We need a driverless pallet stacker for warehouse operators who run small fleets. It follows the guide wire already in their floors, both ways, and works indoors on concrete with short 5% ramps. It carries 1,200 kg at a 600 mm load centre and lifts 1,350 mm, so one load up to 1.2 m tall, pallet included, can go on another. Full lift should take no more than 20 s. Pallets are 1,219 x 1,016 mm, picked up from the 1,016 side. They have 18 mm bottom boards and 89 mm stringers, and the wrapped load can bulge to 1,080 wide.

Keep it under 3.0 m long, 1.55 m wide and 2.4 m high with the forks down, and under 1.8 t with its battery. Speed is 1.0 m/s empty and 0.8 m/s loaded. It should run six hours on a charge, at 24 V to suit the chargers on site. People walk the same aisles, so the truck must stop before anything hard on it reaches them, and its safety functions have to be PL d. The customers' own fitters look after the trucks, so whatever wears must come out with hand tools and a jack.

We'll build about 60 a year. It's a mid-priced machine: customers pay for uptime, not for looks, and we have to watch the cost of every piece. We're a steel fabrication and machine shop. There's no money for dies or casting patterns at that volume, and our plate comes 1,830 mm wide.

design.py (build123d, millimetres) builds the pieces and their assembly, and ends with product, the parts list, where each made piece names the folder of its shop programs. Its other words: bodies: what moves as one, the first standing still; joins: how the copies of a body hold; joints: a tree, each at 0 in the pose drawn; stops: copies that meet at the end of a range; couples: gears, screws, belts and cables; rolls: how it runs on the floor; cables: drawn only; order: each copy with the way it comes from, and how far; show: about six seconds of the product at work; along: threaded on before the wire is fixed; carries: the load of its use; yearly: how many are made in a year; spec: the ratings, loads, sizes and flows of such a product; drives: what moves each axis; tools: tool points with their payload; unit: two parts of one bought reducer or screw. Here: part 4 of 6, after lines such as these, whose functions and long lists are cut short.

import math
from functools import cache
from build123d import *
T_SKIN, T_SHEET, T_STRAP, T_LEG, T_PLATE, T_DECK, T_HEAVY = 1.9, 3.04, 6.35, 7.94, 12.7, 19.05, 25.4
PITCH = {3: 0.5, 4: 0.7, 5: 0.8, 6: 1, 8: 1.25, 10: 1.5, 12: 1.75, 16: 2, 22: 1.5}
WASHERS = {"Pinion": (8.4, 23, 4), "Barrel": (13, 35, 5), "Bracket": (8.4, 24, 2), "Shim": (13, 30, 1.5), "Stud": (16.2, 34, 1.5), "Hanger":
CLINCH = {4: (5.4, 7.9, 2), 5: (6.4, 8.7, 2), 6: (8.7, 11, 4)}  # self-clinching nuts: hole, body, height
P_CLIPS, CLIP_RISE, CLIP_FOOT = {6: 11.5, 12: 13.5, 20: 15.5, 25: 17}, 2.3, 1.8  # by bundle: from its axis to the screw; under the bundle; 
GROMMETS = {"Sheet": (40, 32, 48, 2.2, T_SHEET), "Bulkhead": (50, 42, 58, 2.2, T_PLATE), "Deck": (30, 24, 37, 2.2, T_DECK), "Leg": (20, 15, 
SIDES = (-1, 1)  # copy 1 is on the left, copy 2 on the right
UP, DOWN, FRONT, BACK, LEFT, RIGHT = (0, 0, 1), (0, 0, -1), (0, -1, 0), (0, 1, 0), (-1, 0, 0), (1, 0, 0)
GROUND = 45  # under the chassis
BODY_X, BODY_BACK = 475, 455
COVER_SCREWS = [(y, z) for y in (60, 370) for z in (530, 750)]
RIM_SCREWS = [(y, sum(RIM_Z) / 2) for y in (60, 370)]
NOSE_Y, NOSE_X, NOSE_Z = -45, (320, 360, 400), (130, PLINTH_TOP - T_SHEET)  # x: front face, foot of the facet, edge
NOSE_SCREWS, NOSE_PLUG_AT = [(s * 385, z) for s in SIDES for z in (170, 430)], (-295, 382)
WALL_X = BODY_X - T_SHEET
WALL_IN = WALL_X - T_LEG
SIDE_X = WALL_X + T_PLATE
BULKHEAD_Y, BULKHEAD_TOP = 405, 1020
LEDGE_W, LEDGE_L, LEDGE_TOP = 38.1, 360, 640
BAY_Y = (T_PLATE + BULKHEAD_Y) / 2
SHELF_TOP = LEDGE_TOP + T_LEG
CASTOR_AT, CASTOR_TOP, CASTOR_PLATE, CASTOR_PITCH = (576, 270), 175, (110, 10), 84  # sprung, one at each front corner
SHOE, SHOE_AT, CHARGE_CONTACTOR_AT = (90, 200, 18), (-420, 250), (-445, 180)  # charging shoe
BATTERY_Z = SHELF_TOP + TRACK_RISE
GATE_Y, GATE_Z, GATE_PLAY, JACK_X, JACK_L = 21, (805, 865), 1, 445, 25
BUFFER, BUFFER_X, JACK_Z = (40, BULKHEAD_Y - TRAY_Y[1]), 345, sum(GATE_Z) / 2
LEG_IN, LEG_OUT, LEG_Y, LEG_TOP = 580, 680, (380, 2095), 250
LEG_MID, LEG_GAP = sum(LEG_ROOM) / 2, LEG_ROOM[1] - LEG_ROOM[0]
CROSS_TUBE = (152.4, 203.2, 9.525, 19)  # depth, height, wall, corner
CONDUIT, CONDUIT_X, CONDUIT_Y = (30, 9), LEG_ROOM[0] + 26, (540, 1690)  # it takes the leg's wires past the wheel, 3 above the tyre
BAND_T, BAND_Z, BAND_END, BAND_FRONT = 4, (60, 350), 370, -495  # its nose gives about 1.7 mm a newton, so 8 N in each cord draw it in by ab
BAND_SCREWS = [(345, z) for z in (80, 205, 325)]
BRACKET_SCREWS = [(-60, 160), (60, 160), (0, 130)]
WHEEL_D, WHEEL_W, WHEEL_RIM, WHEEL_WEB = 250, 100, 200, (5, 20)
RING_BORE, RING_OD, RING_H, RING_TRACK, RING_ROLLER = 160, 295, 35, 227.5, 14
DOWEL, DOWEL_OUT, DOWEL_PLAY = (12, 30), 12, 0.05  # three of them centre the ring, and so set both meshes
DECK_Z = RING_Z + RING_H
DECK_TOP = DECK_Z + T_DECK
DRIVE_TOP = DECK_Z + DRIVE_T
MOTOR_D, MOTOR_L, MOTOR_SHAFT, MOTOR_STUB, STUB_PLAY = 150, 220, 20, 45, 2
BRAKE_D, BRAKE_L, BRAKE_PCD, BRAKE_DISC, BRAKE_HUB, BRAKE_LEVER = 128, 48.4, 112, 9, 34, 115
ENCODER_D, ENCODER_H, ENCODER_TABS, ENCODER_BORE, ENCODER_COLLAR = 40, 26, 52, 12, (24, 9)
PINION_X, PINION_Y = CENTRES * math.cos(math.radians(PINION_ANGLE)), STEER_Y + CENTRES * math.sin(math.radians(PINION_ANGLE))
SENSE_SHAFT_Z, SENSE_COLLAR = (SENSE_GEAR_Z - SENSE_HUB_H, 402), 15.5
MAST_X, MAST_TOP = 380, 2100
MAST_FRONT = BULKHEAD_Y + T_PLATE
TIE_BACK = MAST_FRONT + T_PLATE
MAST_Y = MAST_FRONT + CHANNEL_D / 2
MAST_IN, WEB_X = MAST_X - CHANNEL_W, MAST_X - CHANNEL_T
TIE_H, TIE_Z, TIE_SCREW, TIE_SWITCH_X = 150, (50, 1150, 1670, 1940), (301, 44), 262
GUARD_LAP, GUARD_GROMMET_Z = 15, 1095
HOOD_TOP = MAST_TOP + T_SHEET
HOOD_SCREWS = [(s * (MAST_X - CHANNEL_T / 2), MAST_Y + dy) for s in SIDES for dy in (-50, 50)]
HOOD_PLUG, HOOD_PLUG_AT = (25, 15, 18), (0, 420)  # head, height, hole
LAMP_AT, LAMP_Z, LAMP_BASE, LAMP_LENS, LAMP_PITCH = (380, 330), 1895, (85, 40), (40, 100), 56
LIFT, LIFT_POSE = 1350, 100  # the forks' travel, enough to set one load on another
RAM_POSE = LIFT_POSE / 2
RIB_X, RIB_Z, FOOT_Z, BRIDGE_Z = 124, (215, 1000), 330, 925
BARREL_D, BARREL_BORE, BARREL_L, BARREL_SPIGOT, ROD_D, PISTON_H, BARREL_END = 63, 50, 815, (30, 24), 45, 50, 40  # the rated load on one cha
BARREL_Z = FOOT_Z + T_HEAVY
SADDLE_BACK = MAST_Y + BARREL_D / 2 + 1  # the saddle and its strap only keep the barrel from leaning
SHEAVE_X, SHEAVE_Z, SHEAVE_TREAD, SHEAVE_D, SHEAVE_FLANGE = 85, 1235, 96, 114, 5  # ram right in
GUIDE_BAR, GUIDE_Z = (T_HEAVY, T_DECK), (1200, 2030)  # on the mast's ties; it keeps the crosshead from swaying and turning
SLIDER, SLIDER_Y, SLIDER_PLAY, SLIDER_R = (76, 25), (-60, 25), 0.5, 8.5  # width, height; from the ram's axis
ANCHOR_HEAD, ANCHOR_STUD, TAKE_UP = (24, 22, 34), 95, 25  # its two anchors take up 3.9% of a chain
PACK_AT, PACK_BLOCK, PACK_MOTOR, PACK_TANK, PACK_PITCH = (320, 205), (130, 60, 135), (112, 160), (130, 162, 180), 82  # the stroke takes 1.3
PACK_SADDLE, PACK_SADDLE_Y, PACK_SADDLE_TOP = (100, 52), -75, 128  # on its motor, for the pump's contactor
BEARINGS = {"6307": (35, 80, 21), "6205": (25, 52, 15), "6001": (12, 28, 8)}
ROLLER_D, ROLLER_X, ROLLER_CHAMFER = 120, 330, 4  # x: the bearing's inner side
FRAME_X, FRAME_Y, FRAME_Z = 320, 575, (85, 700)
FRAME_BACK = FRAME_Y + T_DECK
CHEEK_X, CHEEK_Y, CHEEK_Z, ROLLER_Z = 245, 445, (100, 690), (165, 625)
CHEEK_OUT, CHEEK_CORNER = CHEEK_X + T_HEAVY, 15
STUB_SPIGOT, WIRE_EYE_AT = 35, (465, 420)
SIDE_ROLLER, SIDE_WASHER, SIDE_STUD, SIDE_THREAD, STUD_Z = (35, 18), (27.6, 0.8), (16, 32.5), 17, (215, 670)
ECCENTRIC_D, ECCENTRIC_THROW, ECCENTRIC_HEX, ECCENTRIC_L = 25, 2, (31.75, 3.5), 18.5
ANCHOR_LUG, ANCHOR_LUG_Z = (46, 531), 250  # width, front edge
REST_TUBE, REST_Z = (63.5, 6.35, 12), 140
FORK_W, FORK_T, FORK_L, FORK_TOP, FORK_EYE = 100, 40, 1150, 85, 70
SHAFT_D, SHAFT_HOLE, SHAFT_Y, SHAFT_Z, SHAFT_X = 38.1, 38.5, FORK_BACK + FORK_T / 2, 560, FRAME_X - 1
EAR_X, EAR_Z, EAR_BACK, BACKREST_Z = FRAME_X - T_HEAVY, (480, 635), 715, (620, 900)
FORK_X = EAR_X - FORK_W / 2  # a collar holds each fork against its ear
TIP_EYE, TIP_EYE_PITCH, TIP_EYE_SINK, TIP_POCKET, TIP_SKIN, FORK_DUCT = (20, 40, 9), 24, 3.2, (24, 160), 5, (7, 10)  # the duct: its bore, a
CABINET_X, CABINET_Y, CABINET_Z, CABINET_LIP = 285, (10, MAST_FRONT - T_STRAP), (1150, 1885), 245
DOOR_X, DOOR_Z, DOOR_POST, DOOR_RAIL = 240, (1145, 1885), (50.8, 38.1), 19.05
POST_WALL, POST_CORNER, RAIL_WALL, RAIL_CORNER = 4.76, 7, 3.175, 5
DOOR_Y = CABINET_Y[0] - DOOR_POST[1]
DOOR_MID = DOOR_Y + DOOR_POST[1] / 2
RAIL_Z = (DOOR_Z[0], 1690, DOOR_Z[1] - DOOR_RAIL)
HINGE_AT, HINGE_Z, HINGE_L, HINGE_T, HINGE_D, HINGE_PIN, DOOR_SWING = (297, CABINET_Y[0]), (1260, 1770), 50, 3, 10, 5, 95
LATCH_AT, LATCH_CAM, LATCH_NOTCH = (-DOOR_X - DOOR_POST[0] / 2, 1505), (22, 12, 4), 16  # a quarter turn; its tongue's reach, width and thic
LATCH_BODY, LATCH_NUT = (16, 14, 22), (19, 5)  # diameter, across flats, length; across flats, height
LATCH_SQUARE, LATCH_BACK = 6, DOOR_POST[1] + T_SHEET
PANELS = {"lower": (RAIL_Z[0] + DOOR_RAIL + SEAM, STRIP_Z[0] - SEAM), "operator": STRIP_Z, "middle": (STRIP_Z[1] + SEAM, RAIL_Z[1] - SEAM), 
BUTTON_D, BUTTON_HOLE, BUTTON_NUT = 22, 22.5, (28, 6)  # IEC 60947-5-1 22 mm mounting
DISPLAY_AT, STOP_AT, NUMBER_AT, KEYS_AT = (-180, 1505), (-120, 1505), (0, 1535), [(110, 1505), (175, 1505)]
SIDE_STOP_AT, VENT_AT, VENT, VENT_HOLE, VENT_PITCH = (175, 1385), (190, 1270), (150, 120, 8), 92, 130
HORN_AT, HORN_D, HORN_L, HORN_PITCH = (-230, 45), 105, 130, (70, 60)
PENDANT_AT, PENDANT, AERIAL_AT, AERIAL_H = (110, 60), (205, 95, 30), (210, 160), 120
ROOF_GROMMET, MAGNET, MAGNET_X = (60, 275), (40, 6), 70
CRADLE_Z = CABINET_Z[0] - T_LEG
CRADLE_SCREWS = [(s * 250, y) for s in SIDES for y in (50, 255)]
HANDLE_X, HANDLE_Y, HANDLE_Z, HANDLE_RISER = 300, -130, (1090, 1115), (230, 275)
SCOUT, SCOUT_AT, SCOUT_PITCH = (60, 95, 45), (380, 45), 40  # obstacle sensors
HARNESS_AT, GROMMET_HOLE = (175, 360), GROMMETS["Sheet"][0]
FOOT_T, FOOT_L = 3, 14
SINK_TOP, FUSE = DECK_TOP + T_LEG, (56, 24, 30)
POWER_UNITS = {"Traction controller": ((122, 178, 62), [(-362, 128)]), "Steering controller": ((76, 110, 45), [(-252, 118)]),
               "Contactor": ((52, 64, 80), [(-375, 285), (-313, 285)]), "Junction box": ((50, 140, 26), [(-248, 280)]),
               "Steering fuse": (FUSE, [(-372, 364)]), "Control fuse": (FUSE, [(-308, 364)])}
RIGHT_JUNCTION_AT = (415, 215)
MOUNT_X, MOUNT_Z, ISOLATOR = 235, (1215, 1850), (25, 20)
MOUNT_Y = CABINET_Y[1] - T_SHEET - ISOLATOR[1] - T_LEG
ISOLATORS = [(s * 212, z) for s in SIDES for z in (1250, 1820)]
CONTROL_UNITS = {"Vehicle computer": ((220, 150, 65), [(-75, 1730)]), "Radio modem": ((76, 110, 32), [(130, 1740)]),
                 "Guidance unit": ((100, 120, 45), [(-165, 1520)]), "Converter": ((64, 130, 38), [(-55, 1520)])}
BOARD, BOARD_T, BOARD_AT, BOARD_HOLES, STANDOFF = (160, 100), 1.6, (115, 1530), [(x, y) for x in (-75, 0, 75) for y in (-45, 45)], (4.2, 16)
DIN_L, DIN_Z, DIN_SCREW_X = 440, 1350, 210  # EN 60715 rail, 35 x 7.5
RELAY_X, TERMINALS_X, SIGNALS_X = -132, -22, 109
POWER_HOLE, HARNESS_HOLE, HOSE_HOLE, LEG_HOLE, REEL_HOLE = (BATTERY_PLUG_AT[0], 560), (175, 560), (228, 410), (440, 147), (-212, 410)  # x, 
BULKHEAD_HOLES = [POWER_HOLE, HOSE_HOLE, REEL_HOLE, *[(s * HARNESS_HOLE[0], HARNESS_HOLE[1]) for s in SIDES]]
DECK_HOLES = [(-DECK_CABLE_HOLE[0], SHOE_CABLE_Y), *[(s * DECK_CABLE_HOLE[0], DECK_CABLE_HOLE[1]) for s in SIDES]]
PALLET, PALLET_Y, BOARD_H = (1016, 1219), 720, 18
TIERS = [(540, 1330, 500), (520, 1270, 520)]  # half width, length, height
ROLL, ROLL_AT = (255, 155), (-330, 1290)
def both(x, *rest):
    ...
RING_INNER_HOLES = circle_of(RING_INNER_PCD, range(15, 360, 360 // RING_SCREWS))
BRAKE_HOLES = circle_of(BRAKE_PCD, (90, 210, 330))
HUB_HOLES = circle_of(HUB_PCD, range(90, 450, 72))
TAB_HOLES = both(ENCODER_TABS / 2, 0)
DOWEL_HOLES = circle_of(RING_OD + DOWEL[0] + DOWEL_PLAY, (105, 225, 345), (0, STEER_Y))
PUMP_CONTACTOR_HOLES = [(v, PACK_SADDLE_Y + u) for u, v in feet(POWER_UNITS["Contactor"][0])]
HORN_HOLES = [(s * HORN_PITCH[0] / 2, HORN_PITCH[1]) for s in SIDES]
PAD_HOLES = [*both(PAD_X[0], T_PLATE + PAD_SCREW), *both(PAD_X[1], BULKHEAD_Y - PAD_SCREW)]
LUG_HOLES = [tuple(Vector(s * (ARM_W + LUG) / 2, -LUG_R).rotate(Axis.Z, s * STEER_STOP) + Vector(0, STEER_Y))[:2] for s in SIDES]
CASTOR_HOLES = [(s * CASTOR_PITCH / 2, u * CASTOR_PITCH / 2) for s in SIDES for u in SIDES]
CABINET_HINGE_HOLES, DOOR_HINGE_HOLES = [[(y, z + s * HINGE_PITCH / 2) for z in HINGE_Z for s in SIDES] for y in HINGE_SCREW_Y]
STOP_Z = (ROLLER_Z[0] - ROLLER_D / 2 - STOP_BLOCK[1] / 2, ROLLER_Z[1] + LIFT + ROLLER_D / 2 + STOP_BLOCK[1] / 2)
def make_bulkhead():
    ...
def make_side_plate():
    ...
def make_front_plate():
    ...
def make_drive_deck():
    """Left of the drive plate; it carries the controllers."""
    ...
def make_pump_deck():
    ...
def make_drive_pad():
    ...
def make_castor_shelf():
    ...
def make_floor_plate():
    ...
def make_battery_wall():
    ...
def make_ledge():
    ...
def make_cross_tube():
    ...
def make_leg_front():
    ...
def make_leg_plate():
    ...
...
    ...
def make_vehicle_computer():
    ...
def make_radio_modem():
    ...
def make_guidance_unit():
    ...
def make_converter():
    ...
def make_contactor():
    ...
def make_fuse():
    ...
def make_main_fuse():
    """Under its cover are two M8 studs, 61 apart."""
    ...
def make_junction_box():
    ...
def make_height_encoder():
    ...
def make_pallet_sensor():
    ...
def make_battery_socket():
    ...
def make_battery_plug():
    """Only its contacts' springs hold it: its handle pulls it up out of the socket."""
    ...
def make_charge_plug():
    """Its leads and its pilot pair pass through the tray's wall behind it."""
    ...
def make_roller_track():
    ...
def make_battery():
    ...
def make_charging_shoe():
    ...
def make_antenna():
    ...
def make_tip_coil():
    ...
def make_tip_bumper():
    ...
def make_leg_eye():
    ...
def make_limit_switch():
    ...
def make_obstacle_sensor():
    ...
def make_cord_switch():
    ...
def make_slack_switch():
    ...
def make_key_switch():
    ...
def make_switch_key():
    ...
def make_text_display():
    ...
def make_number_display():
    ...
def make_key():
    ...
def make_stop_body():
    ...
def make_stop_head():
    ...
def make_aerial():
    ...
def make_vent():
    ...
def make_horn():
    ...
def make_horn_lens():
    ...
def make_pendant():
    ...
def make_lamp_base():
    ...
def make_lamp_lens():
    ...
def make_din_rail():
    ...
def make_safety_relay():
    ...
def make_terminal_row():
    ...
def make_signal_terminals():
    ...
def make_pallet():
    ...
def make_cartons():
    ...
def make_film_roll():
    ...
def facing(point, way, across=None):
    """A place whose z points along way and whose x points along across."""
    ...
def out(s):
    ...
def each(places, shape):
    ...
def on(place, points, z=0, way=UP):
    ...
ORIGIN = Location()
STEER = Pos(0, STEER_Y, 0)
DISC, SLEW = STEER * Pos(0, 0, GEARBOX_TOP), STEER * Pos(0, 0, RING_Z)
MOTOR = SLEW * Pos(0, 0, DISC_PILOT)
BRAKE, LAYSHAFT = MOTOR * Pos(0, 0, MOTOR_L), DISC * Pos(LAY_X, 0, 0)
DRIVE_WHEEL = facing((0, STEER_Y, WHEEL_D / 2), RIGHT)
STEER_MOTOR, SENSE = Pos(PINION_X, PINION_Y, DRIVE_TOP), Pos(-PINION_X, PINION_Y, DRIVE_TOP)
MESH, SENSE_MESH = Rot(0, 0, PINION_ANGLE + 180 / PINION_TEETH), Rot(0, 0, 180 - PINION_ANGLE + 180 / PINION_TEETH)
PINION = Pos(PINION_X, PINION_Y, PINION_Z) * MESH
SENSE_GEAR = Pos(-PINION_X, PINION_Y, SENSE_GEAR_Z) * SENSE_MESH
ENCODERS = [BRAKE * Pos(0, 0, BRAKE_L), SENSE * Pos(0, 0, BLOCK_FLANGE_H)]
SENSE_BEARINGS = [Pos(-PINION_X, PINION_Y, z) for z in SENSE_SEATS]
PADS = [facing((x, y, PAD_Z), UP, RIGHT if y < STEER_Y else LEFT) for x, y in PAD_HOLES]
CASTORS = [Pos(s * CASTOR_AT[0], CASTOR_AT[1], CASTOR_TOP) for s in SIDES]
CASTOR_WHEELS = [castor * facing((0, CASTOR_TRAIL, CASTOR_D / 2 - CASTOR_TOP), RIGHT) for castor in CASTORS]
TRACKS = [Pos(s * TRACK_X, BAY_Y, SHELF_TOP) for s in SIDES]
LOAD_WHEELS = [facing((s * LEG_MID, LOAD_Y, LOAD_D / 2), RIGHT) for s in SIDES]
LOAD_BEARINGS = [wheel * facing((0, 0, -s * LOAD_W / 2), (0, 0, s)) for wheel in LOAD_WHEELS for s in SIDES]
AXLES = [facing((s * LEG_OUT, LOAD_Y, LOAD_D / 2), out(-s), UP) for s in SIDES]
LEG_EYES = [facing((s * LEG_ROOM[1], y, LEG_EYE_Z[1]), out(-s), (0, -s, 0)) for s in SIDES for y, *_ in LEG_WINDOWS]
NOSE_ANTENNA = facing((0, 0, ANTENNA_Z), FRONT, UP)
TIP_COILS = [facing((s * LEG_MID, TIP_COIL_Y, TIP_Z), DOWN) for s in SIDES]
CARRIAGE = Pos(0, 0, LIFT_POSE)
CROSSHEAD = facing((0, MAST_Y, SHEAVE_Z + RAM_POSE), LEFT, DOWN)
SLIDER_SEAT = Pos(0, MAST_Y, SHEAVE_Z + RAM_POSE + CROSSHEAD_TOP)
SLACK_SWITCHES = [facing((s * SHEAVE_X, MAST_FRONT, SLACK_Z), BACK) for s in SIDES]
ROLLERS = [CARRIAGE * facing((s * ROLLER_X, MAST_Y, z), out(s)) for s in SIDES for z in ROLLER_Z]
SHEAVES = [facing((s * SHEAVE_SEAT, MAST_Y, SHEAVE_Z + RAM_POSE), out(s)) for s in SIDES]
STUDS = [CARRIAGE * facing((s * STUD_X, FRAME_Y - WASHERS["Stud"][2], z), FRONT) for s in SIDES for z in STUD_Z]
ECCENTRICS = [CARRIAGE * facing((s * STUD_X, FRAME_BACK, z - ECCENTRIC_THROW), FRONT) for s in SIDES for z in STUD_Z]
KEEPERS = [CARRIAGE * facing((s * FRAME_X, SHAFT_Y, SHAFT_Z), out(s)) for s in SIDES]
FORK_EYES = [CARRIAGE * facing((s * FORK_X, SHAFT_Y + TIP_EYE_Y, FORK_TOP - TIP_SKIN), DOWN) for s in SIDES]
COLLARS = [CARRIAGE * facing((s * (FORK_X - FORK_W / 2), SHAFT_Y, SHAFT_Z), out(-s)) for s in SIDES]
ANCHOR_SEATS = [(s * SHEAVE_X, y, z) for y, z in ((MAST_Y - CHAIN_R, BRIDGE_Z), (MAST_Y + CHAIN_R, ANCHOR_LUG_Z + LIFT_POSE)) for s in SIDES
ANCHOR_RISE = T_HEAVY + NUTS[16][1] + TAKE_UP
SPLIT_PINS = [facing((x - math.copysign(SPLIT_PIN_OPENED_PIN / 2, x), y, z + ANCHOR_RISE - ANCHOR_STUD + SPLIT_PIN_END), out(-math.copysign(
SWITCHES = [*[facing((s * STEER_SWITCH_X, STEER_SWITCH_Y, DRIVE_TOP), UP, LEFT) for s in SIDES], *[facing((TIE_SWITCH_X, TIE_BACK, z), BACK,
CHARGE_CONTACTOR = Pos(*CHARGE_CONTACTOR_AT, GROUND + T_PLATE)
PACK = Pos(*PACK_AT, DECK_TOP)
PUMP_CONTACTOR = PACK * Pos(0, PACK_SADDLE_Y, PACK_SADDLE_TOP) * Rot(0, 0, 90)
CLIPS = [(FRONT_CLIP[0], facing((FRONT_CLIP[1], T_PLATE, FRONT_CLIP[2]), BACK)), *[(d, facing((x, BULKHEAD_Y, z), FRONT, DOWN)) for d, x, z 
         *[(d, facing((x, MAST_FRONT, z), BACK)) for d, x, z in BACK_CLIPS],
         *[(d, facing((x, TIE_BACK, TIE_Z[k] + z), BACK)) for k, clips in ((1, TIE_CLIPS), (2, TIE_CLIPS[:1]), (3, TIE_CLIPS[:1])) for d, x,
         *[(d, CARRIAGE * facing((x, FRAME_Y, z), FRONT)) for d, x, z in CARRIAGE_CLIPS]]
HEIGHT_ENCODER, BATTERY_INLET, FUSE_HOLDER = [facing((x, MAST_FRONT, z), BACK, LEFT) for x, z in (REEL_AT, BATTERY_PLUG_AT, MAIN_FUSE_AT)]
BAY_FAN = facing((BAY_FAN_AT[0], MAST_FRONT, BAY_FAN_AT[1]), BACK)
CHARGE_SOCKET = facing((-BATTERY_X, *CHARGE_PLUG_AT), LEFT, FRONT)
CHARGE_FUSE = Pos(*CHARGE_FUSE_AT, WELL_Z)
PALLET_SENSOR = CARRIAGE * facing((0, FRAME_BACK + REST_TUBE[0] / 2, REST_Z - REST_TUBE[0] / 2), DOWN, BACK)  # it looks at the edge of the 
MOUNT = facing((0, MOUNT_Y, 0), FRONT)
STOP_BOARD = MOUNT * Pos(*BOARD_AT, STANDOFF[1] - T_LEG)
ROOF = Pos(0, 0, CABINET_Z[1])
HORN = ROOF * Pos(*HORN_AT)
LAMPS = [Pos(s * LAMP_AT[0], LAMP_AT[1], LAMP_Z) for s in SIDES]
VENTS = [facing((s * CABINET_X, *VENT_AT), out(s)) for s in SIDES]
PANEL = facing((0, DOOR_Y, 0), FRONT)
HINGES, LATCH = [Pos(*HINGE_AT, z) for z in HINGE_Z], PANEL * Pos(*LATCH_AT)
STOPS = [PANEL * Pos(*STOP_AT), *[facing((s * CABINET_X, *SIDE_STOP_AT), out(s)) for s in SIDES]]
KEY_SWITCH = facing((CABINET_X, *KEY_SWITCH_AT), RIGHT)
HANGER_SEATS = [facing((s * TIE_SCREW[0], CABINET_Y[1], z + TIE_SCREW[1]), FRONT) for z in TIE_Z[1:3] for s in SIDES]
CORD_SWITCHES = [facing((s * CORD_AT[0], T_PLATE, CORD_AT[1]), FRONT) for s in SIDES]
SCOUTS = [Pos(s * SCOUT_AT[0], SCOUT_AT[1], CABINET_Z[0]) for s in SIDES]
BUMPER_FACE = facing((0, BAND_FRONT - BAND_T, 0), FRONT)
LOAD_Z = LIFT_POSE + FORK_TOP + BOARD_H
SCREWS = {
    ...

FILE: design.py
    "Rail screw": ("ISO7380", 5, 8, on(MOUNT, both(DIN_SCREW_X, DIN_Z), 1)),
    "Board screw": ("ISO4762", 3, 8, on(STOP_BOARD, BOARD_HOLES, BOARD_T)),
    "Vent screw": ("ISO7380", 4, 14, [p for v in VENTS for p in on(v, both(VENT_PITCH / 2, 0), VENT[2])]),
    "Horn screw": ("ISO7380", 5, 8, on(HORN, HORN_HOLES, FOOT_T)),
    "Cradle screw": ("ISO4762", 6, 16, on(ORIGIN, CRADLE_SCREWS, CRADLE_Z, DOWN)),
    "Sensor screw": ("ISO7380", 6, 20, [p for s in SCOUTS for p in on(s, [(0, u * SCOUT_PITCH / 2) for u in SIDES], -T_LEG, DOWN)]),
    "Panel screw": ("ISO7380", 4, 8, [facing((s * (DOOR_X - T_SKIN), DOOR_MID, z), out(-s)) for s in SIDES for name in PANELS for z in panel_screws(name)]),
    "Hinge screw": ("ISO7380", 5, 8, [facing((x + HINGE_T, y, z), RIGHT) for x, points in ((CABINET_X, CABINET_HINGE_HOLES), (DOOR_X + DOOR_POST[0], DOOR_HINGE_HOLES)) for y, z in points]),
    "Cam screw": ("ISO7380", 4, 8, on(LATCH, [(0, 0)], -LATCH_BACK - LATCH_CAM[2], DOWN)),
    "Cover screw": ("ISO7380", 6, 10, [facing((s * BODY_X, y, z), out(s)) for s in SIDES for y, z in COVER_SCREWS + RIM_SCREWS]),
    "Nose screw": ("ISO7380", 6, 12, on(facing((0, -T_SHEET, 0), FRONT), NOSE_SCREWS)),
    "Band screw": ("ISO7380", 8, 16, [facing((s * (LEG_OUT + BAND_T + T_SHEET), y, z), out(s)) for s in SIDES for y, z in BAND_SCREWS]),
    "Bracket screw": ("ISO7380", 8, 20, on(BUMPER_FACE, BRACKET_SCREWS, WASHERS["Bracket"][2])),
}
NUT_PLACES = {
    "Bracket nut": (8, on(facing((0, BAND_FRONT, 0), FRONT), BRACKET_SCREWS, -T_SHEET, DOWN)),
    "Jack nut": (10, [facing((s * JACK_X, GATE_Y, JACK_Z), FRONT) for s in SIDES]),
    "Anchor nut": (16, [facing(seat, DOWN) for seat in ANCHOR_SEATS]),
    "Anchor lock nut": (16, [Pos(x, y, z + T_HEAVY) for x, y, z in ANCHOR_SEATS]),
    "Panel nut": (BUTTON_D, on(PANEL, [DISPLAY_AT, STOP_AT, NUMBER_AT, *KEYS_AT], -T_SKIN, DOWN)),
    "Cabinet nut": (BUTTON_D, [p * facing((0, 0, -T_SHEET), DOWN) for p in (*STOPS[1:], ROOF * Pos(*AERIAL_AT), KEY_SWITCH)]),
    "Switch nut": (BUTTON_D, [p * Pos(0, 0, T_PLATE) for p in CORD_SWITCHES] + [p * Pos(0, 0, T_SHEET) for p in SLACK_SWITCHES]),
}
CLINCH_PLACES = {
    4: [p for v in VENTS for p in on(v, both(VENT_PITCH / 2, 0), -T_SHEET, DOWN)],
    5: on(HORN, HORN_HOLES, -T_SHEET, DOWN) + [facing((CABINET_X - T_SHEET, y, z), LEFT) for y, z in CABINET_HINGE_HOLES],
    6: on(ORIGIN, CRADLE_SCREWS, CABINET_Z[0] + T_SHEET),
}


def clips(size):
    return each([place for d, place in CLIPS if d == size], make_p_clip(size))


def screws(name):
    return each(SCREWS[name][3], make_screw(*SCREWS[name][:3]))


def nuts(name):
    return each(NUT_PLACES[name][1], make_nut(NUT_PLACES[name][0]))


def power_units(name, shape):
    return each(on(ORIGIN, POWER_UNITS[name][1], SINK_TOP), shape)


def control_units(name, shape):
    return each(on(MOUNT, CONTROL_UNITS[name][1]), shape)


def pair(x, y=0, z=0):
    return [Pos(s * x, y, z) for s in SIDES]


if __name__ == "__main__":
    junction_box, contactor, fuse = make_junction_box(), make_contactor(), make_fuse()
    assembly = Compound(children=[
        Pos(0, BULKHEAD_Y, 0) * make_bulkhead(),  # Bulkhead-1
        *each(pair(WALL_X + T_PLATE / 2), make_side_plate()),  # Side plate
        ORIGIN * make_front_plate(),  # Front plate-1
        Pos(0, 0, DECK_Z) * make_drive_deck(),  # Drive deck-1
        Pos(0, 0, DECK_Z) * make_pump_deck(),  # Pump deck-1
        *each(PADS, make_drive_pad()),  # Drive pad
        *each([Pos(0, 0, CASTOR_TOP + T_PLATE / 2) * Rot(0, a, 0) for a in (180, 0)], make_castor_shelf()),  # Castor shelf
        *each([Pos(0, 0, GROUND + T_PLATE / 2) * Rot(0, a, 0) for a in (0, 180)], make_floor_plate()),  # Floor plate
        *each(pair(WALL_X - T_LEG / 2), make_battery_wall()),  # Battery wall
        *each([facing((s * WALL_IN, BAY_Y, LEDGE_TOP), UP, out(s)) for s in SIDES], make_ledge()),  # Ledge
        *each([facing((s * MAST_X, MAST_Y, GROUND + CROSS_TUBE[1] / 2), (0, 0, s), out(s)) for s in SIDES], make_cross_tube()),  # Cross tube
        *each(pair((SIDE_X + LEG_OUT - T_PLATE) / 2, LEG_Y[0], (GROUND + LEG_TOP) / 2), make_leg_front()),  # Leg front
        *each(pair(LEG_IN + T_PLATE / 2), make_leg_plate()),  # Leg plate
        Pos(-LEG_OUT, 0, 0) * make_left_leg_shell(),  # Left leg shell-1
        Pos(LEG_OUT, 0, 0) * make_right_leg_shell(),  # Right leg shell-1
        *each(pair(LEG_MID, 0, GROUND), make_leg_sole()),  # Leg sole
        *each(pair(LEG_MID), make_leg_tip()),  # Leg tip
        *each(pair(CONDUIT_X, 0, LEG_TOP - T_LEG), make_leg_conduit()),  # Leg conduit
        *each(pair(LEG_OUT - T_PLATE / 2), make_bumper_post()),  # Bumper post
        *each([facing((s * MAST_X, MAST_Y, GROUND), UP, (0, s, 0)) for s in SIDES], make_mast_channel()),  # Mast channel
        *each([Pos(0, MAST_FRONT, z) for z in TIE_Z], make_mast_tie()),  # Mast tie
        Pos(0, TIE_BACK + GUIDE_BAR[1] / 2, GUIDE_Z[0]) * make_guide_bar(),  # Guide bar-1
        Pos(0, MAST_FRONT, 0) * make_cable_guard(),  # Cable guard-1
        Pos(0, MAST_FRONT, 0) * make_lower_mast_guard(),  # Lower mast guard-1
        Pos(0, MAST_FRONT, 0) * make_upper_mast_guard(),  # Upper mast guard-1
        *each(pair(RIB_X + T_PLATE / 2), make_mast_rib()),  # Mast rib
        Pos(0, 0, FOOT_Z) * make_cylinder_foot(),  # Cylinder foot-1
        Pos(0, 0, BRIDGE_Z) * make_cylinder_bridge(),  # Cylinder bridge-1
        *each(pair(WEB_X - T_HEAVY / 2, MAST_Y, STOP_Z[0]), make_bottom_stop()),  # Bottom stop
        *each(pair(WEB_X - T_HEAVY / 2, MAST_Y, STOP_Z[1]), make_top_stop()),  # Top stop
        *each(LAMPS, make_lamp_bracket()),  # Lamp bracket
        Pos(0, 0, HOOD_TOP) * make_hood(),  # Hood-1
        *each(on(ORIGIN, HOOD_SCREWS, HOOD_TOP), make_washer("Hood")),  # Hood washer
        Pos(*HOOD_PLUG_AT, HOOD_TOP) * make_hood_plug(),  # Hood plug-1
        ORIGIN * make_body_cover(),  # Body cover-1
        ORIGIN * make_rim_band(),  # Rim band-1
        ORIGIN * make_nose_cover(),  # Nose cover-1
        facing((NOSE_PLUG_AT[0], NOSE_Y, NOSE_PLUG_AT[1]), FRONT) * make_nose_plug(),  # Nose plug-1
        *each([Pos(0, 0, z) for z in (NOSE_Z[1], NOSE_Z[0] - T_SHEET)], make_nose_cap()),  # Nose cap
        Pos(0, 0, SHELF_TOP) * make_battery_shelf(),  # Battery shelf-1
        *each(TRACKS, make_roller_track()),  # Roller track
        Pos(0, 0, BATTERY_Z) * make_battery(),  # Battery-1
        Pos(0, GATE_Y, 0) * make_battery_gate(),  # Battery gate-1
        *each([facing((s * BUFFER_X, BULKHEAD_Y, JACK_Z), BACK) for s in SIDES], make_battery_buffer()),  # Battery buffer
        BATTERY_INLET * make_battery_socket(),  # Battery socket-1
        BATTERY_INLET * make_battery_plug(),  # Battery plug-1
        CHARGE_SOCKET * make_charge_plug(),  # Charge plug-1
        CHARGE_FUSE * make_main_fuse(),  # Charge fuse-1
        ORIGIN * make_bumper_band(),  # Bumper band-1
        *each(pair(LEG_OUT + BAND_T + T_SHEET / 2), make_clamp_strip()),  # Clamp strip
        Pos(0, BAND_FRONT, 0) * make_cord_bracket(),  # Cord bracket-1
        *each(on(BUMPER_FACE, BRACKET_SCREWS), make_washer("Bracket")),  # Bracket washer
        *each(CORD_SWITCHES, make_cord_switch()),  # Cord switch
        *each(CASTORS, make_castor_plate()),  # Castor plate
        *each(CASTORS, make_castor_fork()),  # Castor fork
        *each(CASTOR_WHEELS, make_castor_wheel()),  # Castor wheel
        facing((*SHOE_AT, GROUND), DOWN) * make_charging_shoe(),  # Charging shoe-1
        NOSE_ANTENNA * make_antenna(),  # Guide antenna-1
        *each(TIP_COILS, make_tip_coil()),  # Tip coil
        *each(pair(LEG_MID, LEG_Y[1]), make_tip_bumper()),  # Tip bumper
        *each(LEG_EYES, make_leg_eye()),  # Leg eye
        *each(LOAD_WHEELS, make_load_wheel()),  # Load wheel
        *each(LOAD_WHEELS, make_load_tyre()),  # Load tyre
        *each(LOAD_BEARINGS, make_inner_ring("6205")),  # Wheel bearing inner
        *each(LOAD_BEARINGS, make_outer_ring("6205")),  # Wheel bearing outer
        *each(LOAD_BEARINGS, make_axle_bush()),  # Axle bush
        *each(AXLES, make_load_axle()),  # Load axle
        Pos(0, 0, DECK_Z) * make_drive_plate(),  # Drive plate-1
        *each(on(ORIGIN, PAD_HOLES, DRIVE_TOP), make_washer("Shim")),  # Drive shim
        *each(on(ORIGIN, LUG_HOLES, DRIVE_TOP), make_steering_lug()),  # Steering lug
        *each(on(ORIGIN, DOWEL_HOLES, DECK_Z - DOWEL_OUT), make_dowel()),  # Dowel
        SLEW * make_slew_outer(),  # Slewing ring outer-1
        SLEW * make_slew_inner(),  # Slewing ring inner-1
        DISC * make_gear_disc(),  # Gear disc-1
        STEER * Pos(0, 0, DECK_Z) * make_stop_arm(),  # Stop arm-1
        DISC * make_gearbox_housing(),  # Gearbox housing-1
        DISC * make_gearbox_input(),  # Gearbox input-1
        LAYSHAFT * make_gearbox_layshaft(),  # Gearbox layshaft-1
        DRIVE_WHEEL * make_gearbox_hub(),  # Gearbox hub-1
        DRIVE_WHEEL * make_drive_wheel(),  # Drive wheel-1
        DRIVE_WHEEL * make_drive_tyre(),  # Drive tyre-1
        MOTOR * make_traction_stator(),  # Traction stator-1
        MOTOR * make_traction_rotor(),  # Traction rotor-1

        BRAKE * make_brake_body(),  # Brake body-1
        BRAKE * make_brake_disc(),  # Brake disc-1
        ENCODERS[0] * make_encoder_case(),  # Speed encoder-1
        ENCODERS[0] * make_keyed_encoder_hub(),  # Speed encoder hub-1
        STEER_MOTOR * make_steering_case(),  # Steering gearmotor-1
        STEER_MOTOR * MESH * make_steering_output(),  # Steering output-1
        PINION * make_pinion(),  # Pinion-1
        PINION * facing((0, 0, 0), DOWN) * make_washer("Pinion"),  # Pinion washer-1
        SENSE * make_encoder_block(),  # Encoder block-1
        *each(SENSE_BEARINGS, make_inner_ring("6001")),  # Encoder bearing inner
        *each(SENSE_BEARINGS, make_outer_ring("6001")),  # Encoder bearing outer
        Pos(-PINION_X, PINION_Y, SENSE_SHAFT_Z[0]) * make_encoder_shaft(),  # Encoder shaft-1
        SENSE_GEAR * make_encoder_gear(),  # Encoder gear-1
        ENCODERS[1] * make_encoder_case(),  # Angle encoder-1
        ENCODERS[1] * make_encoder_hub(),  # Angle encoder hub-1
        *each([STEER * Rot(0, 0, a) for a in (180, 0)], make_gear_guard()),  # Gear guard
        *each(SWITCHES, make_limit_switch()),  # Limit switch
        PACK * make_power_pack(),  # Power pack-1
        Pos(0, 0, DECK_TOP) * make_heat_plate(),  # Heat plate-1
        *power_units("Traction controller", make_traction_controller()),  # Traction controller
        *power_units("Steering controller", make_steering_controller()),  # Steering controller
        *power_units("Contactor", contactor),  # Contactor
        CHARGE_CONTACTOR * contactor,  # Contactor-3
        PUMP_CONTACTOR * contactor,  # Contactor-4
        FUSE_HOLDER * make_main_fuse(),  # Main fuse-1
        *power_units("Steering fuse", fuse),  # Steering fuse
        *power_units("Control fuse", fuse),  # Control fuse
        *power_units("Junction box", junction_box),  # Junction box
        Pos(*RIGHT_JUNCTION_AT, DECK_TOP) * junction_box,  # Junction box-2
        HEIGHT_ENCODER * make_height_encoder(),  # Height encoder-1
        Pos(0, MAST_Y, BARREL_Z) * make_barrel(),  # Cylinder barrel-1
        Pos(0, MAST_Y, BARREL_Z + BARREL_END + RAM_POSE) * make_ram(),  # Cylinder ram-1
        facing((0, MAST_Y, FOOT_Z), DOWN) * make_washer("Barrel"),  # Barrel washer-1
        Pos(0, SADDLE_BACK, BRIDGE_Z + T_HEAVY / 2) * make_cylinder_clamp(),  # Cylinder clamp-1
        CROSSHEAD * make_crosshead(),  # Crosshead-1
        SLIDER_SEAT * make_guide_slider(),  # Guide slider-1
        SLIDER_SEAT * Pos(0, 0, SLIDER[1]) * make_chain_keeper(),  # Chain keeper-1
        *each(SLACK_SWITCHES, make_slack_switch()),  # Slack chain switch
        *each(ROLLERS, make_mast_roller()),  # Mast roller
        *each(SHEAVES, make_sheave()),  # Sheave
        *each(ROLLERS + SHEAVES, make_inner_ring("6307")),  # Lift bearing inner
        *each(ROLLERS + SHEAVES, make_outer_ring("6307")),  # Lift bearing outer
        *each([p * Pos(0, 0, BEARINGS["6307"][2]) for p in ROLLERS + SHEAVES], make_bore_clip()),  # Bore circlip
        *each([p * Pos(0, 0, BEARINGS["6307"][2]) for p in ROLLERS + SHEAVES], make_shaft_clip(35)),  # Shaft circlip
        *each([Pos(x, y, z + ANCHOR_RISE) for x, y, z in ANCHOR_SEATS], make_chain_anchor()),  # Chain anchor
        *each(SPLIT_PINS, make_split_pin_opened_pin()),  # Split pin
        CARRIAGE * Pos(0, FRAME_Y, 0) * make_carriage_frame(),  # Carriage frame-1
        *each(pair(CHEEK_X + T_HEAVY / 2, 0, LIFT_POSE), make_carriage_cheek()),  # Carriage cheek
        *each([p * Pos(0, 0, CHEEK_OUT - ROLLER_X) for p in ROLLERS], make_roller_stub()),  # Roller stub
        *each(STUDS, make_side_stud()),  # Side stud
        *each(STUDS, make_side_roller()),  # Side roller outer
        *each([stud * facing((0, 0, 0), DOWN) for stud in STUDS], make_washer("Stud")),  # Stud washer
        *each(ECCENTRICS, make_eccentric_bush()),  # Eccentric bush
        *each([bush * facing((0, ECCENTRIC_THROW, -ECCENTRIC_HEX[1]), DOWN) for bush in ECCENTRICS], make_nut(SIDE_STUD[0], THIN_NUT)),  # Stud nut
        *each(pair(SHEAVE_X, 0, ANCHOR_LUG_Z + LIFT_POSE), make_anchor_lug()),  # Anchor lug
        CARRIAGE * Pos(0, FRAME_BACK + REST_TUBE[0] / 2, REST_Z) * make_rest_tube(),  # Rest tube-1
        *each(pair(EAR_X + T_HEAVY / 2, 0, LIFT_POSE), make_carriage_ear()),  # Carriage ear
        CARRIAGE * Pos(0, EAR_BACK - 8, 0) * make_backrest(),  # Backrest-1
        CARRIAGE * facing((0, SHAFT_Y, SHAFT_Z), RIGHT) * make_hanger_shaft(),  # Hanger shaft-1
        *each(KEEPERS, make_shaft_keeper()),  # Shaft keeper
        *each(pair(FORK_X, SHAFT_Y, SHAFT_Z + LIFT_POSE), make_fork()),  # Fork
        *each(COLLARS, make_fork_collar()),  # Fork collar
        *each(FORK_EYES, make_fork_eye()),  # Fork eye
        CARRIAGE * facing((-CHEEK_X, *WIRE_EYE_AT), RIGHT) * make_wire_eye(),  # Wire eye-1
        PALLET_SENSOR * make_pallet_sensor(),  # Pallet sensor-1
        ORIGIN * make_cabinet_wrap(),  # Cabinet wrap-1
        Pos(0, 0, CABINET_Z[0]) * make_cabinet_floor(),  # Cabinet floor-1
        ROOF * make_cabinet_roof(),  # Cabinet roof-1
        *each([Pos(0, MAST_FRONT, z + TIE_SCREW[1]) for z in TIE_Z[1:3]], make_cabinet_hanger()),  # Cabinet hanger
        *each(HANGER_SEATS, make_washer("Hanger")),  # Hanger washer
        *each([*pair(*HARNESS_AT, CABINET_Z[0]), ROOF * Pos(*ROOF_GROMMET, -T_SHEET), *[facing(p, BACK) for p in both(HARNESS_AT[0], MAST_FRONT, GUARD_GROMMET_Z)]], make_grommet("Sheet")),  # Sheet grommet
        *each([facing((x, BULKHEAD_Y, z), BACK) for x, z in BULKHEAD_HOLES] + [facing((s * LEG_IN, MAST_Y, LEG_HOLE[1]), out(s)) for s in SIDES], make_grommet("Bulkhead")),  # Bulkhead grommet
        *each([facing((x, BULKHEAD_Y, z), BACK) for x, z in both(*LEG_HOLE)], make_grommet("Leg")),  # Leg grommet
        *each(on(ORIGIN, DECK_HOLES, DECK_Z), make_grommet("Deck")),  # Deck grommet
        *clips(6),  # Clip 6
        *clips(12),  # Clip 12
        *clips(20),  # Clip 20
        *clips(25),  # Clip 25
        *each(CLINCH_PLACES[4], make_clinch_nut(4)),  # Clinch nut M4
        *each(CLINCH_PLACES[5], make_clinch_nut(5)),  # Clinch nut M5
        *each(CLINCH_PLACES[6], make_clinch_nut(6)),  # Clinch nut M6
        *each(on(MOUNT, ISOLATORS, -T_LEG, DOWN), make_isolator()),  # Isolator
        Pos(0, MOUNT_Y, 0) * make_mounting_plate(),  # Mounting plate-1
        *control_units("Vehicle computer", make_vehicle_computer()),  # Vehicle computer
        *control_units("Radio modem", make_radio_modem()),  # Radio modem
        *control_units("Guidance unit", make_guidance_unit()),  # Guidance unit
        *control_units("Converter", make_converter()),  # Converter
        *each(on(STOP_BOARD, BOARD_HOLES, -STANDOFF[1]), ring(3, STANDOFF[0], 0, STANDOFF[1])),  # Standoff
        STOP_BOARD * make_stop_board(),  # Stop board-1
        MOUNT * Pos(0, DIN_Z) * make_din_rail(),  # Mounting rail-1
        MOUNT * Pos(RELAY_X, DIN_Z) * make_safety_relay(),  # Safety relay-1
        MOUNT * Pos(TERMINALS_X, DIN_Z) * make_terminal_row(),  # Terminal row-1
        MOUNT * Pos(SIGNALS_X, DIN_Z) * make_signal_terminals(),  # Signal terminals-1
        VENTS[0] * make_vent(),  # Filter fan-1
        BAY_FAN * make_vent(),  # Filter fan-2
        VENTS[1] * make_vent(),  # Outlet filter-1
        *each(STOPS, make_stop_body()),  # Stop button
        *each(STOPS, make_stop_head()),  # Stop button head
        KEY_SWITCH * make_key_switch(),  # Key switch-1
        KEY_SWITCH * make_switch_key(),  # Switch key-1
        *each(LAMPS, make_lamp_base()),  # Lamp base
        *each([lamp * Pos(0, 0, -LAMP_BASE[1]) for lamp in LAMPS], make_lamp_lens()),  # Lamp lens
        HORN * make_horn(),  # Horn-1
        HORN * facing((0, 10 - HORN_L / 2, HORN_D / 2 + 2), FRONT) * make_horn_lens(),  # Horn lens-1
        ROOF * Pos(*PENDANT_AT) * make_pendant(),  # Pendant-1
        *each(on(ROOF * Pos(*PENDANT_AT), both(MAGNET_X, 0)), make_magnet()),  # Pendant magnet
        ROOF * Pos(*AERIAL_AT) * make_aerial(),  # Aerial-1
        Pos(0, 0, CRADLE_Z) * make_cradle(),  # Cradle-1
        *each(pair(HANDLE_X), make_handle()),  # Handle
        *each(SCOUTS, make_obstacle_sensor()),  # Obstacle sensor
        Pos(-DOOR_X - DOOR_POST[0] / 2, DOOR_MID, DOOR_Z[0]) * make_left_door_post(),  # Left door post-1
        Pos(DOOR_X + DOOR_POST[0] / 2, DOOR_MID, DOOR_Z[0]) * make_right_door_post(),  # Right door post-1
        *each(pair(DOOR_X + DOOR_POST[0] / 2, DOOR_MID, DOOR_Z[1]), make_tube_plug()),  # Tube plug
        *each(HINGES, make_fixed_leaf()),  # Fixed leaf
        *each(HINGES, make_door_leaf()),  # Door leaf
        LATCH * make_latch_housing(),  # Latch housing-1
        LATCH * facing((0, 0, -POST_WALL), DOWN) * make_latch_nut(),  # Latch nut-1
        LATCH * make_latch_spindle(),  # Latch spindle-1
        LATCH * make_latch_cam(),  # Latch cam-1
        *each([Pos(0, DOOR_MID, z + DOOR_RAIL / 2) for z in RAIL_Z], make_door_rail()),  # Door rail
        Pos(0, DOOR_Y, 0) * make_lower_panel(),  # Lower panel-1
        Pos(0, DOOR_Y, 0) * make_operator_panel(),  # Operator panel-1
        Pos(0, DOOR_Y, 0) * make_middle_panel(),  # Middle panel-1
        Pos(0, DOOR_Y, 0) * make_top_panel(),  # Top panel-1
        PANEL * Pos(*DISPLAY_AT) * make_text_display(),  # Text display-1
        PANEL * Pos(*NUMBER_AT) * make_number_display(),  # Number display-1
        *each(on(PANEL, KEYS_AT), make_key()),  # Key
        CARRIAGE * Pos(0, PALLET_Y, 0) * make_pallet(),  # Pallet-1
        Pos(0, PALLET_Y, LOAD_Z) * make_cartons(),  # Cartons-1
        Pos(*ROLL_AT, LOAD_Z + sum(t[2] for t in TIERS)) * make_film_roll(),  # Film roll-1
        *screws("Axle screw"),  # Axle screw
        *screws("Castor screw"),  # Castor screw
        *screws("Tip coil screw"),  # Tip coil screw
        *screws("Tip bumper screw"),  # Tip bumper screw
        *screws("Shoe screw"),  # Shoe screw
        *screws("Antenna screw"),  # Antenna screw
        *screws("Leg eye screw"),  # Leg eye screw
        *screws("Ring screw"),  # Ring screw
        *screws("Disc screw"),  # Disc screw
        *screws("Motor screw"),  # Motor screw
        *screws("Lug screw"),  # Lug screw
        *screws("Drive screw"),  # Drive screw
        *screws("Gearbox screw"),  # Gearbox screw
        *screws("Wheel screw"),  # Wheel screw
        *screws("Brake screw"),  # Brake screw
        *screws("Encoder screw"),  # Encoder screw
        *screws("Arm screw"),  # Arm screw
        *screws("Gearmotor screw"),  # Gearmotor screw
        *screws("Pinion screw"),  # Pinion screw
        *screws("Block screw"),  # Block screw
        *screws("Gear set screw"),  # Gear set screw
        *screws("Encoder set screw"),  # Encoder set screw
        *screws("Switch screw"),  # Switch screw
        *screws("Pack screw"),  # Pack screw
        *screws("Heat plate screw"),  # Heat plate screw
        *screws("Power unit screw"),  # Power unit screw
        *screws("Junction screw"),  # Junction screw
        *screws("Contactor screw"),  # Contactor screw
        *screws("Guard screw"),  # Guard screw
        *screws("Clip screw"),  # Clip screw
        *screws("Bulkhead screw"),  # Bulkhead screw
        *screws("Socket screw"),  # Socket screw
        *screws("Fan screw"),  # Fan screw
        *screws("Track screw"),  # Track screw
        *screws("Charge plug screw"),  # Charge plug screw
        *screws("Jack screw"),  # Jack screw
        *screws("Shelf screw"),  # Shelf screw
        *screws("Barrel screw"),  # Barrel screw
        *screws("Clamp screw"),  # Clamp screw
        *screws("Crosshead set screw"),  # Crosshead set screw
        *screws("Slider screw"),  # Slider screw
        *screws("Collar set screw"),  # Collar set screw
        *screws("Keeper screw"),  # Keeper screw
        *screws("Fork eye screw"),  # Fork eye screw
        *screws("Pallet sensor screw"),  # Pallet sensor screw
        *screws("Stop screw"),  # Stop screw
        *screws("Lamp screw"),  # Lamp screw
        *screws("Hood screw"),  # Hood screw
        *screws("Cabinet screw"),  # Cabinet screw
        *screws("Isolator back screw"),  # Isolator back screw
        *screws("Isolator screw"),  # Isolator screw
        *screws("Control unit screw"),  # Control unit screw
        *screws("Rail screw"),  # Rail screw
        *screws("Board screw"),  # Board screw
        *screws("Vent screw"),  # Vent screw
        *screws("Horn screw"),  # Horn screw
        *screws("Cradle screw"),  # Cradle screw
        *screws("Sensor screw"),  # Sensor screw
        *screws("Panel screw"),  # Panel screw
        *screws("Hinge screw"),  # Hinge screw
        *screws("Cam screw"),  # Cam screw
        *screws("Cover screw"),  # Cover screw
        *screws("Nose screw"),  # Nose screw
        *screws("Band screw"),  # Band screw
        *screws("Bracket screw"),  # Bracket screw
        *nuts("Bracket nut"),  # Bracket nut
        *nuts("Jack nut"),  # Jack nut
        *nuts("Anchor nut"),  # Anchor nut
        *nuts("Anchor lock nut"),  # Anchor lock nut
        *nuts("Panel nut"),  # Panel nut
        *nuts("Cabinet nut"),  # Cabinet nut
        *nuts("Switch nut"),  # Switch nut
    ])


# ======== The product
YELLOW, BLACK, ZINC, DARK = "#dcb928 paint", "black paint", "zinc steel", "blackened steel"
PLATE_STEEL, SHEET_STEEL, SHAFT_STEEL = "structural steel S355", "mild steel S235", "steel C45"


def made(material, finish, *names):
    return {name: {"folder": name.lower().replace(" ", "_"), "material": material, "finish": finish} for name in names}


def bought(what, finish, grams, material="steel", **more):
    return {"bought": what, "finish": finish, "grams": grams, "material": material, **more}


def tapped(d, points, z0, z1, pitch=None):
    return [{"male": False, "d": d, "pitch": pitch or PITCH[d], "from": [x, y, z0], "to": [x, y, z1]} for x, y in points]


def stud(d, z0, z1, pitch=None):
    return [{"male": True, "d": d, "pitch": pitch or PITCH[d], "from": [0, 0, z0], "to": [0, 0, z1]}]


def n(name, *numbers):
    return [f"{name}-{k}" for k in numbers or (1,)]


def one(*names):
    return [f"{name}-1" for name in names]


def every(name):
    places = SCREWS[name][3] if name in SCREWS else NUT_PLACES[name][1]
    return n(name, *range(1, len(places) + 1))


def joined(kind, first, *others):
    return [[first, other, kind] for other in others]


def put(copies, way, travel=600):
    return {"put": [copies] if isinstance(copies, str) else copies, "from": list(way), "travel": travel}


def lead(copies, *path):
    return {"put": [copies] if isinstance(copies, str) else copies, "path": [list(move) for move in path]}


def group(name, first, *steps):
    return {"group": name, "steps": [{"put": [first] if isinstance(first, str) else first}, *steps]}


def axis_of(place):
    return [round(v, 4) + 0 for v in Plane(place).z_dir]


def fasten(name, *numbers, reach=5):
    """The steps that drive a set of screws or nuts, one for each direction."""
    travel, places = (SCREWS[name][2] + reach, SCREWS[name][3]) if name in SCREWS else (35 + reach, NUT_PLACES[name][1])
    ways = {}
    for k in numbers or range(1, len(places) + 1):
        ways.setdefault(tuple(axis_of(places[k - 1])), []).append(f"{name}-{k}")
    return [put(copies, way, travel) for way, copies in ways.items()]


def split_pins(*numbers):
    """Each goes in straight, and is then spread."""
    return [put(f"Split pin-{k}", axis_of(SPLIT_PINS[k - 1]), 35) for k in numbers]


def lift_bearing(k, wheel, way):
    """Builds a roller or sheave aside, and presses it on its seat."""
    return [group(f"lift wheel {k}", wheel, put([f"Lift bearing inner-{k}", f"Lift bearing outer-{k}"], way, 40), put(f"Bore circlip-{k}", way, 30)),
            put(f"@lift wheel {k}", way, 50), put(f"Shaft circlip-{k}", way, 30)]


def wheel_bearing(k, way):
    """The bush goes in first, so that no press force passes through the balls."""
    return [group(f"wheel bearing {k}", [f"Wheel bearing inner-{k}", f"Wheel bearing outer-{k}"], put(f"Axle bush-{k}", way, 50)), put(f"@wheel bearing {k}", way, 50)]


def hinge(name, base, place, **more):
    return {"name": name, "type": "hinge", "on": base, "moves": name, "at": list(place.position), "axis": axis_of(place), **more}


SLEWING_RING = "bolted crossed roller bearing 160 x 295 x 35, static 173 kN"
GEARBOX = "drive wheel gearbox 36:1, spur and bevel stage, 450 N m, 900 N m in braking, wheel load 20 kN"
TRACTION_MOTOR = "DC traction motor 24 V 1.8 kW, 2750 rpm, with temperature sensor"
SPRING_BRAKE = "spring-applied brake 20 N m, 24 V, bore 20, 128 x 48.4, with hand release"
GEARMOTOR = "planetary gear motor 24 V 350 W, 50:1, 60 rpm, 47 N m, with speed encoder"
CYLINDER = "single-acting hydraulic cylinder 50/45 x 675, 180 bar, with hose-burst valve"
LIFT_BEARING = "ball bearing 6307-2RS, clearance C4, 35 x 80 x 21"
WHEEL_BEARING = "ball bearing 6205-2RS, clearance C4, 25 x 52 x 15"
STOP_BUTTON = "emergency stop button 22 mm, 36 mm head, twist release, 2 NC"
DRIVE_TYRE = "polyurethane drive wheel 250 x 100, 2000 kg, five holes on 80"
CASTOR = "sprung swivel castor 100 x 40, polyurethane, 400 kg, preload 1 kN, 250 N/mm"
TRACK_ROLLER_UNIT = "stud-type track roller KR 35, sealed, static 23 kN"
CONNECTOR = "keyed battery connector pair 350 A, with two pilot contacts and a pull handle"
SPEED_ENCODER = "safety encoder PL d, sine and cosine, 1024 lines, 24 V, keyed 12 mm hollow shaft with a collar"
SELECTOR = "key switch 22 mm, 3 positions (off, automatic, manual), maintained, 2 NO for each mode"
HINGE, QUARTER_TURN = "cranked steel hinge 50 mm, with a 95 degree stop", "quarter-turn cam latch M16 x 1, 14 across flats, slotted, long spindle, with friction ring"
BARREL_THREAD = stud(BUTTON_D, 0, -14)
COLLAR_THREAD = [{"male": False, "d": 4, "pitch": PITCH[4], "from": [ENCODER_COLLAR[0] / 2, 0, ENCODER_H + ENCODER_COLLAR[1] / 2], "to": [ENCODER_BORE / 2, 0, ENCODER_H + ENCODER_COLLAR[1] / 2]}]
PAINTED_HEADS = ("Cover screw", "Nose screw", "Stop screw", "Hood screw", "Leg eye screw")
BLACK_HEADS = ("Hinge screw", "Keeper screw", "Axle screw", "Cabinet screw", "Cradle screw", "Sensor screw", "Horn screw", "Cam screw")

pieces = {
    **made(PLATE_STEEL, YELLOW, "Bulkhead", "Side plate", "Front plate", "Drive deck", "Pump deck", "Drive pad", "Castor shelf", "Floor plate", "Battery wall", "Ledge", "Cross tube", "Leg front", "Leg plate"),
    **made(SHEET_STEEL, YELLOW, "Left leg shell", "Right leg shell", "Leg tip"),  # their bends lie across the rolling direction
    **made(PLATE_STEEL, YELLOW, "Leg sole", "Bumper post", "Mast channel", "Mast tie", "Guide bar", "Mast rib", "Cylinder foot", "Cylinder bridge", "Bottom stop", "Lamp bracket"),
    **made(PLATE_STEEL, BLACK, "Carriage frame", "Carriage cheek", "Roller stub", "Anchor lug", "Rest tube", "Carriage ear", "Backrest", "Battery shelf", "Battery gate", "Shaft keeper", "Cradle", "Handle"),
    **made(PLATE_STEEL, ZINC, "Top stop", "Cylinder clamp", "Chain keeper"),
    **made(PLATE_STEEL, DARK, "Drive plate", "Steering lug"),
    **made(SHEET_STEEL, YELLOW, "Hood", "Leg conduit", "Cable guard", "Lower mast guard", "Upper mast guard", "Body cover", "Rim band", "Nose cover", "Nose cap", "Cabinet wrap", "Cabinet floor", "Cabinet roof", "Cabinet hanger", "Lower panel", "Middle panel", "Top panel"),
    **made(SHEET_STEEL, BLACK, "Left door post", "Right door post", "Door rail", "Operator panel", "Clamp strip", "Cord bracket"),
    **made(SHEET_STEEL, ZINC, "Gear guard"),
    **made(SHAFT_STEEL, DARK, "Eccentric bush", "Load axle", "Axle bush", "Gear disc", "Encoder gear", "Stop arm", "Crosshead", "Mast roller", "Hanger shaft", "Fork collar", "Encoder shaft"),
    **made("alloy steel 42CrMo4", DARK, "Pinion", "Sheave"),  # bought quenched and tempered, 30 HRC
    **made("aluminium 6061-T6", "aluminium", "Encoder block", "Heat plate", "Mounting plate"),
    **made("acetal (POM)", "black plastic", "Guide slider"),
    **made("PC-ABS", "black plastic", "Bumper band"),
    **made("FR4", "green plastic", "Stop board"),
    **{name: {"bought": f"{standard} M{d}x{length}", "finish": YELLOW if name in PAINTED_HEADS else DARK if name in BLACK_HEADS else ZINC} for name, (standard, d, length, _) in SCREWS.items()},
    **{name: {"bought": f"{NUT_STANDARDS[d]} M{d}"} if d != BUTTON_D else bought("panel nut M22 x 1.5", ZINC, 10, threads=tapped(d, [(0, 0)], 0, BUTTON_NUT[1])) for name, (d, _) in NUT_PLACES.items()},
    **{f"Encoder bearing {side}": {"bought": "BEARING 6001"} for side in ("inner", "outer")},
    "Wheel bearing inner": bought(WHEEL_BEARING, "ground steel", 38, "bearing steel"),
    "Wheel bearing outer": bought(WHEEL_BEARING, "ground steel", 92, "bearing steel"),
    "Lift bearing inner": bought(LIFT_BEARING, "ground steel", 130, "bearing steel"),
    "Lift bearing outer": bought(LIFT_BEARING, "ground steel", 330, "bearing steel"),
    "Bore circlip": bought("bore circlip DIN 472 80 x 2.5, groove 83.5 x 2.65", DARK, 24.4, "spring steel"),
    "Shaft circlip": bought("shaft circlip DIN 471 35 x 1.5, groove 33 x 1.6", DARK, 4, "spring steel"),
    "Side stud": bought(TRACK_ROLLER_UNIT, "ground steel", 95, "bearing steel", threads=stud(SIDE_STUD[0], SIDE_THREAD - SIDE_STUD[1], -SIDE_STUD[1], 1.5)),
    "Side roller outer": bought(TRACK_ROLLER_UNIT, "ground steel", 75, "bearing steel"),
    "Stud nut": bought("thin nut ISO 8675 M16 x 1.5", ZINC, 18, threads=tapped(SIDE_STUD[0], [(0, 0)], 0, THIN_NUT, 1.5)),
    "Stud washer": bought("hardened washer 16.2 x 34 x 1.5", DARK, 8),
    "Drive shim": bought("pack of shim washers 13 x 30, 1.5 thick, in steps of 0.05", "stainless steel", 7),
    "Pinion washer": bought("heavy washer DIN 6340 M8, 23 x 4", DARK, 11),
    "Bracket washer": bought("large washer ISO 7093 M8", ZINC, 6),
    "Hood washer": bought("heavy washer DIN 6340 M8, 23 x 4", DARK, 11),
    "Hanger washer": bought("heavy washer DIN 6340 M10, 28 x 4", DARK, 17),
    "Split pin": bought("opened split pin ISO1234 4 x 25, in 16 mm pin, zinc-plated steel", ZINC, 3, "mild steel", set=True),
    "Battery buffer": {"bought": "FOOT %dx%d" % BUFFER},
    "Barrel washer": bought("heavy washer DIN 6340 M12, 35 x 5", DARK, 32),
    "Pendant magnet": {"bought": "MAGNET %dx%d" % MAGNET},
    "Standoff": {"bought": f"STANDOFF M3x{STANDOFF[1]}"},
    "Dowel": {"bought": "ISO2338 %dx%d" % DOWEL},
    **{f"Clinch nut M{d}": {"bought": f"CLINCH M{d}"} for d in CLINCH},
    **{f"Clip {d}": bought(f"P-clip {d} mm, band 12 wide, rubber-lined steel, M5", "black rubber", round(3 + d / 3)) for d in P_CLIPS},
    **{f"{kind} grommet": bought(f"rubber grommet for a {hole} mm hole, {hole} x {inside}, {panel:.0f} mm panel", "black rubber", round(hole * (panel + 9) / 75), "rubber", flexible=True)
       for kind, (hole, inside, _, _, panel) in GROMMETS.items()},
    "Isolator": bought("rubber buffer mount 25 x 20 M6, two tapped holes", "black rubber", 25, threads=tapped(6, [(0, 0)], 0, 8) + tapped(6, [(0, 0)], ISOLATOR[1], ISOLATOR[1] - 8)),
    "Hood plug": bought("high-domed snap plug for an 18 mm hole", "#dcb928 plastic", 6, "PP"),
    "Nose plug": bought("flat snap plug for an 18 mm hole", "black plastic", 2, "PP"),
    "Fixed leaf": bought(HINGE, BLACK, 65),
    "Door leaf": bought(HINGE, BLACK, 40),
    "Latch housing": bought(QUARTER_TURN, BLACK, 22, "zinc", threads=stud(LATCH_BODY[0], 0, -LATCH_BODY[2], 1)),
    "Latch nut": bought("panel nut M16 x 1, 19 across flats", ZINC, 5, threads=tapped(LATCH_BODY[0], [(0, 0)], 0, LATCH_NUT[1], 1)),
    "Latch spindle": bought(QUARTER_TURN, BLACK, 25, threads=tapped(4, [(0, 0)], 0.2 - LATCH_BACK - LATCH_CAM[2], 9.2 - LATCH_BACK - LATCH_CAM[2])),
    "Latch cam": bought("latch tongue 22 x 12 x 4, for a 6 mm square", ZINC, 9),
    "Castor plate": bought(CASTOR, ZINC, 1100, threads=tapped(10, CASTOR_HOLES, 0, -CASTOR_PLATE[1])),
    "Castor fork": bought(CASTOR, ZINC, 2600),
    "Castor wheel": bought(CASTOR, "#3a3228 plastic", 900, "polyurethane"),
    "Roller track": bought("battery roller track 40 x 320, eight steel rollers, 500 kg", ZINC, 1900),
    "Tube plug": bought("flush tube plug for 2 x 1.5 inch tube", "black plastic", 10, "PP"),
    "Load wheel": bought("polyurethane wheel 230 x 70, 1300 kg, seats for 6205", "grey paint", 6500, "cast iron"),
    "Load tyre": bought("polyurethane wheel 230 x 70, 1300 kg, seats for 6205", "#3a3228 plastic", 1350, "polyurethane"),
    "Drive wheel": bought(DRIVE_TYRE, "grey paint", 8200, "cast iron"),
    "Drive tyre": bought(DRIVE_TYRE, "#3a3228 plastic", 2100, "polyurethane"),
    "Slewing ring outer": bought(SLEWING_RING, "ground steel", 6546, "bearing steel"),
    "Slewing ring inner": bought(SLEWING_RING, "ground steel", 4854, "bearing steel", threads=tapped(10, RING_INNER_HOLES, 0, RING_H)),
    "Gearbox housing": bought(GEARBOX, "dark grey paint", 20000, "cast iron"),
    "Gearbox input": bought(GEARBOX, "ground steel", 100),
    "Gearbox layshaft": bought(GEARBOX, "ground steel", 1050),
    "Gearbox hub": bought(GEARBOX, "ground steel", 4800, threads=tapped(12, HUB_HOLES, WHEEL_WEB[1], WHEEL_WEB[1] + 24)),

    "Traction stator": bought(TRACTION_MOTOR, "#2a4a7a paint", 14000, threads=tapped(6, BRAKE_HOLES, MOTOR_L, MOTOR_L - 16)),
    "Traction rotor": bought(TRACTION_MOTOR, "copper", 7500),
    "Brake body": bought(SPRING_BRAKE, ZINC, 2344, threads=tapped(3, TAB_HOLES, BRAKE_L, BRAKE_L - 8)),
    "Brake disc": bought(SPRING_BRAKE, DARK, 255),
    "Speed encoder": bought(SPEED_ENCODER, "black plastic", 90, "aluminium"),
    "Speed encoder hub": bought(SPEED_ENCODER, "stainless steel", 45, threads=COLLAR_THREAD),
    "Angle encoder": bought("absolute multiturn encoder, CAN, 24 V, 12 mm hollow shaft with a collar", "aluminium", 110, "aluminium"),
    "Angle encoder hub": bought("absolute multiturn encoder, CAN, 24 V, 12 mm hollow shaft with a collar", "stainless steel", 45, threads=COLLAR_THREAD),
    "Steering gearmotor": bought(GEARMOTOR, BLACK, 6200),
    "Steering output": bought(GEARMOTOR, "ground steel", 420, threads=tapped(8, [(0, 0)], 1 - STEER_DROP, 22 - STEER_DROP)),
    "Cylinder barrel": bought(CYLINDER, BLACK, 8800, threads=tapped(12, [(0, 0)], -BARREL_SPIGOT[1], 4)),
    "Cylinder ram": bought(CYLINDER, "chrome", 10600),
    "Chain anchor": bought("leaf chain anchor bolt M16 for BL444, with its pin, cross-drilled 4", ZINC, 230, threads=stud(16, 0, -ANCHOR_STUD)),
    "Power pack": bought("hydraulic power pack 24 V 2.2 kW, 6 l/min, relief 180 bar, check valve, proportional pressure-compensated lowering valve, two-channel pressure switch, 3.5 l tank", "grey paint", 18000,
                         threads=tapped(10, both(PACK_PITCH / 2, 0), 0, 20) + tapped(5, PUMP_CONTACTOR_HOLES, PACK_SADDLE_TOP, PACK_SADDLE_TOP - 12)),
    "Fork": bought("forged shaft-mounted fork 100 x 40 x 1150, 1000 kg at 600, with its maker's sensor pocket and cable bore", BLACK, 45000, "alloy steel 42CrMo4",
                   threads=tapped(3, FORK_TAPS, FORK_TOP - SHAFT_Z - TIP_SKIN, FORK_TOP - SHAFT_Z)),
    "Fork eye": bought("photoelectric fork-tip sensor 24 V, 300 mm range, flat", "black plastic", 15, "ABS"),
    "Wire eye": bought("eye bolt M8", ZINC, 20, threads=stud(8, 0, -13)),
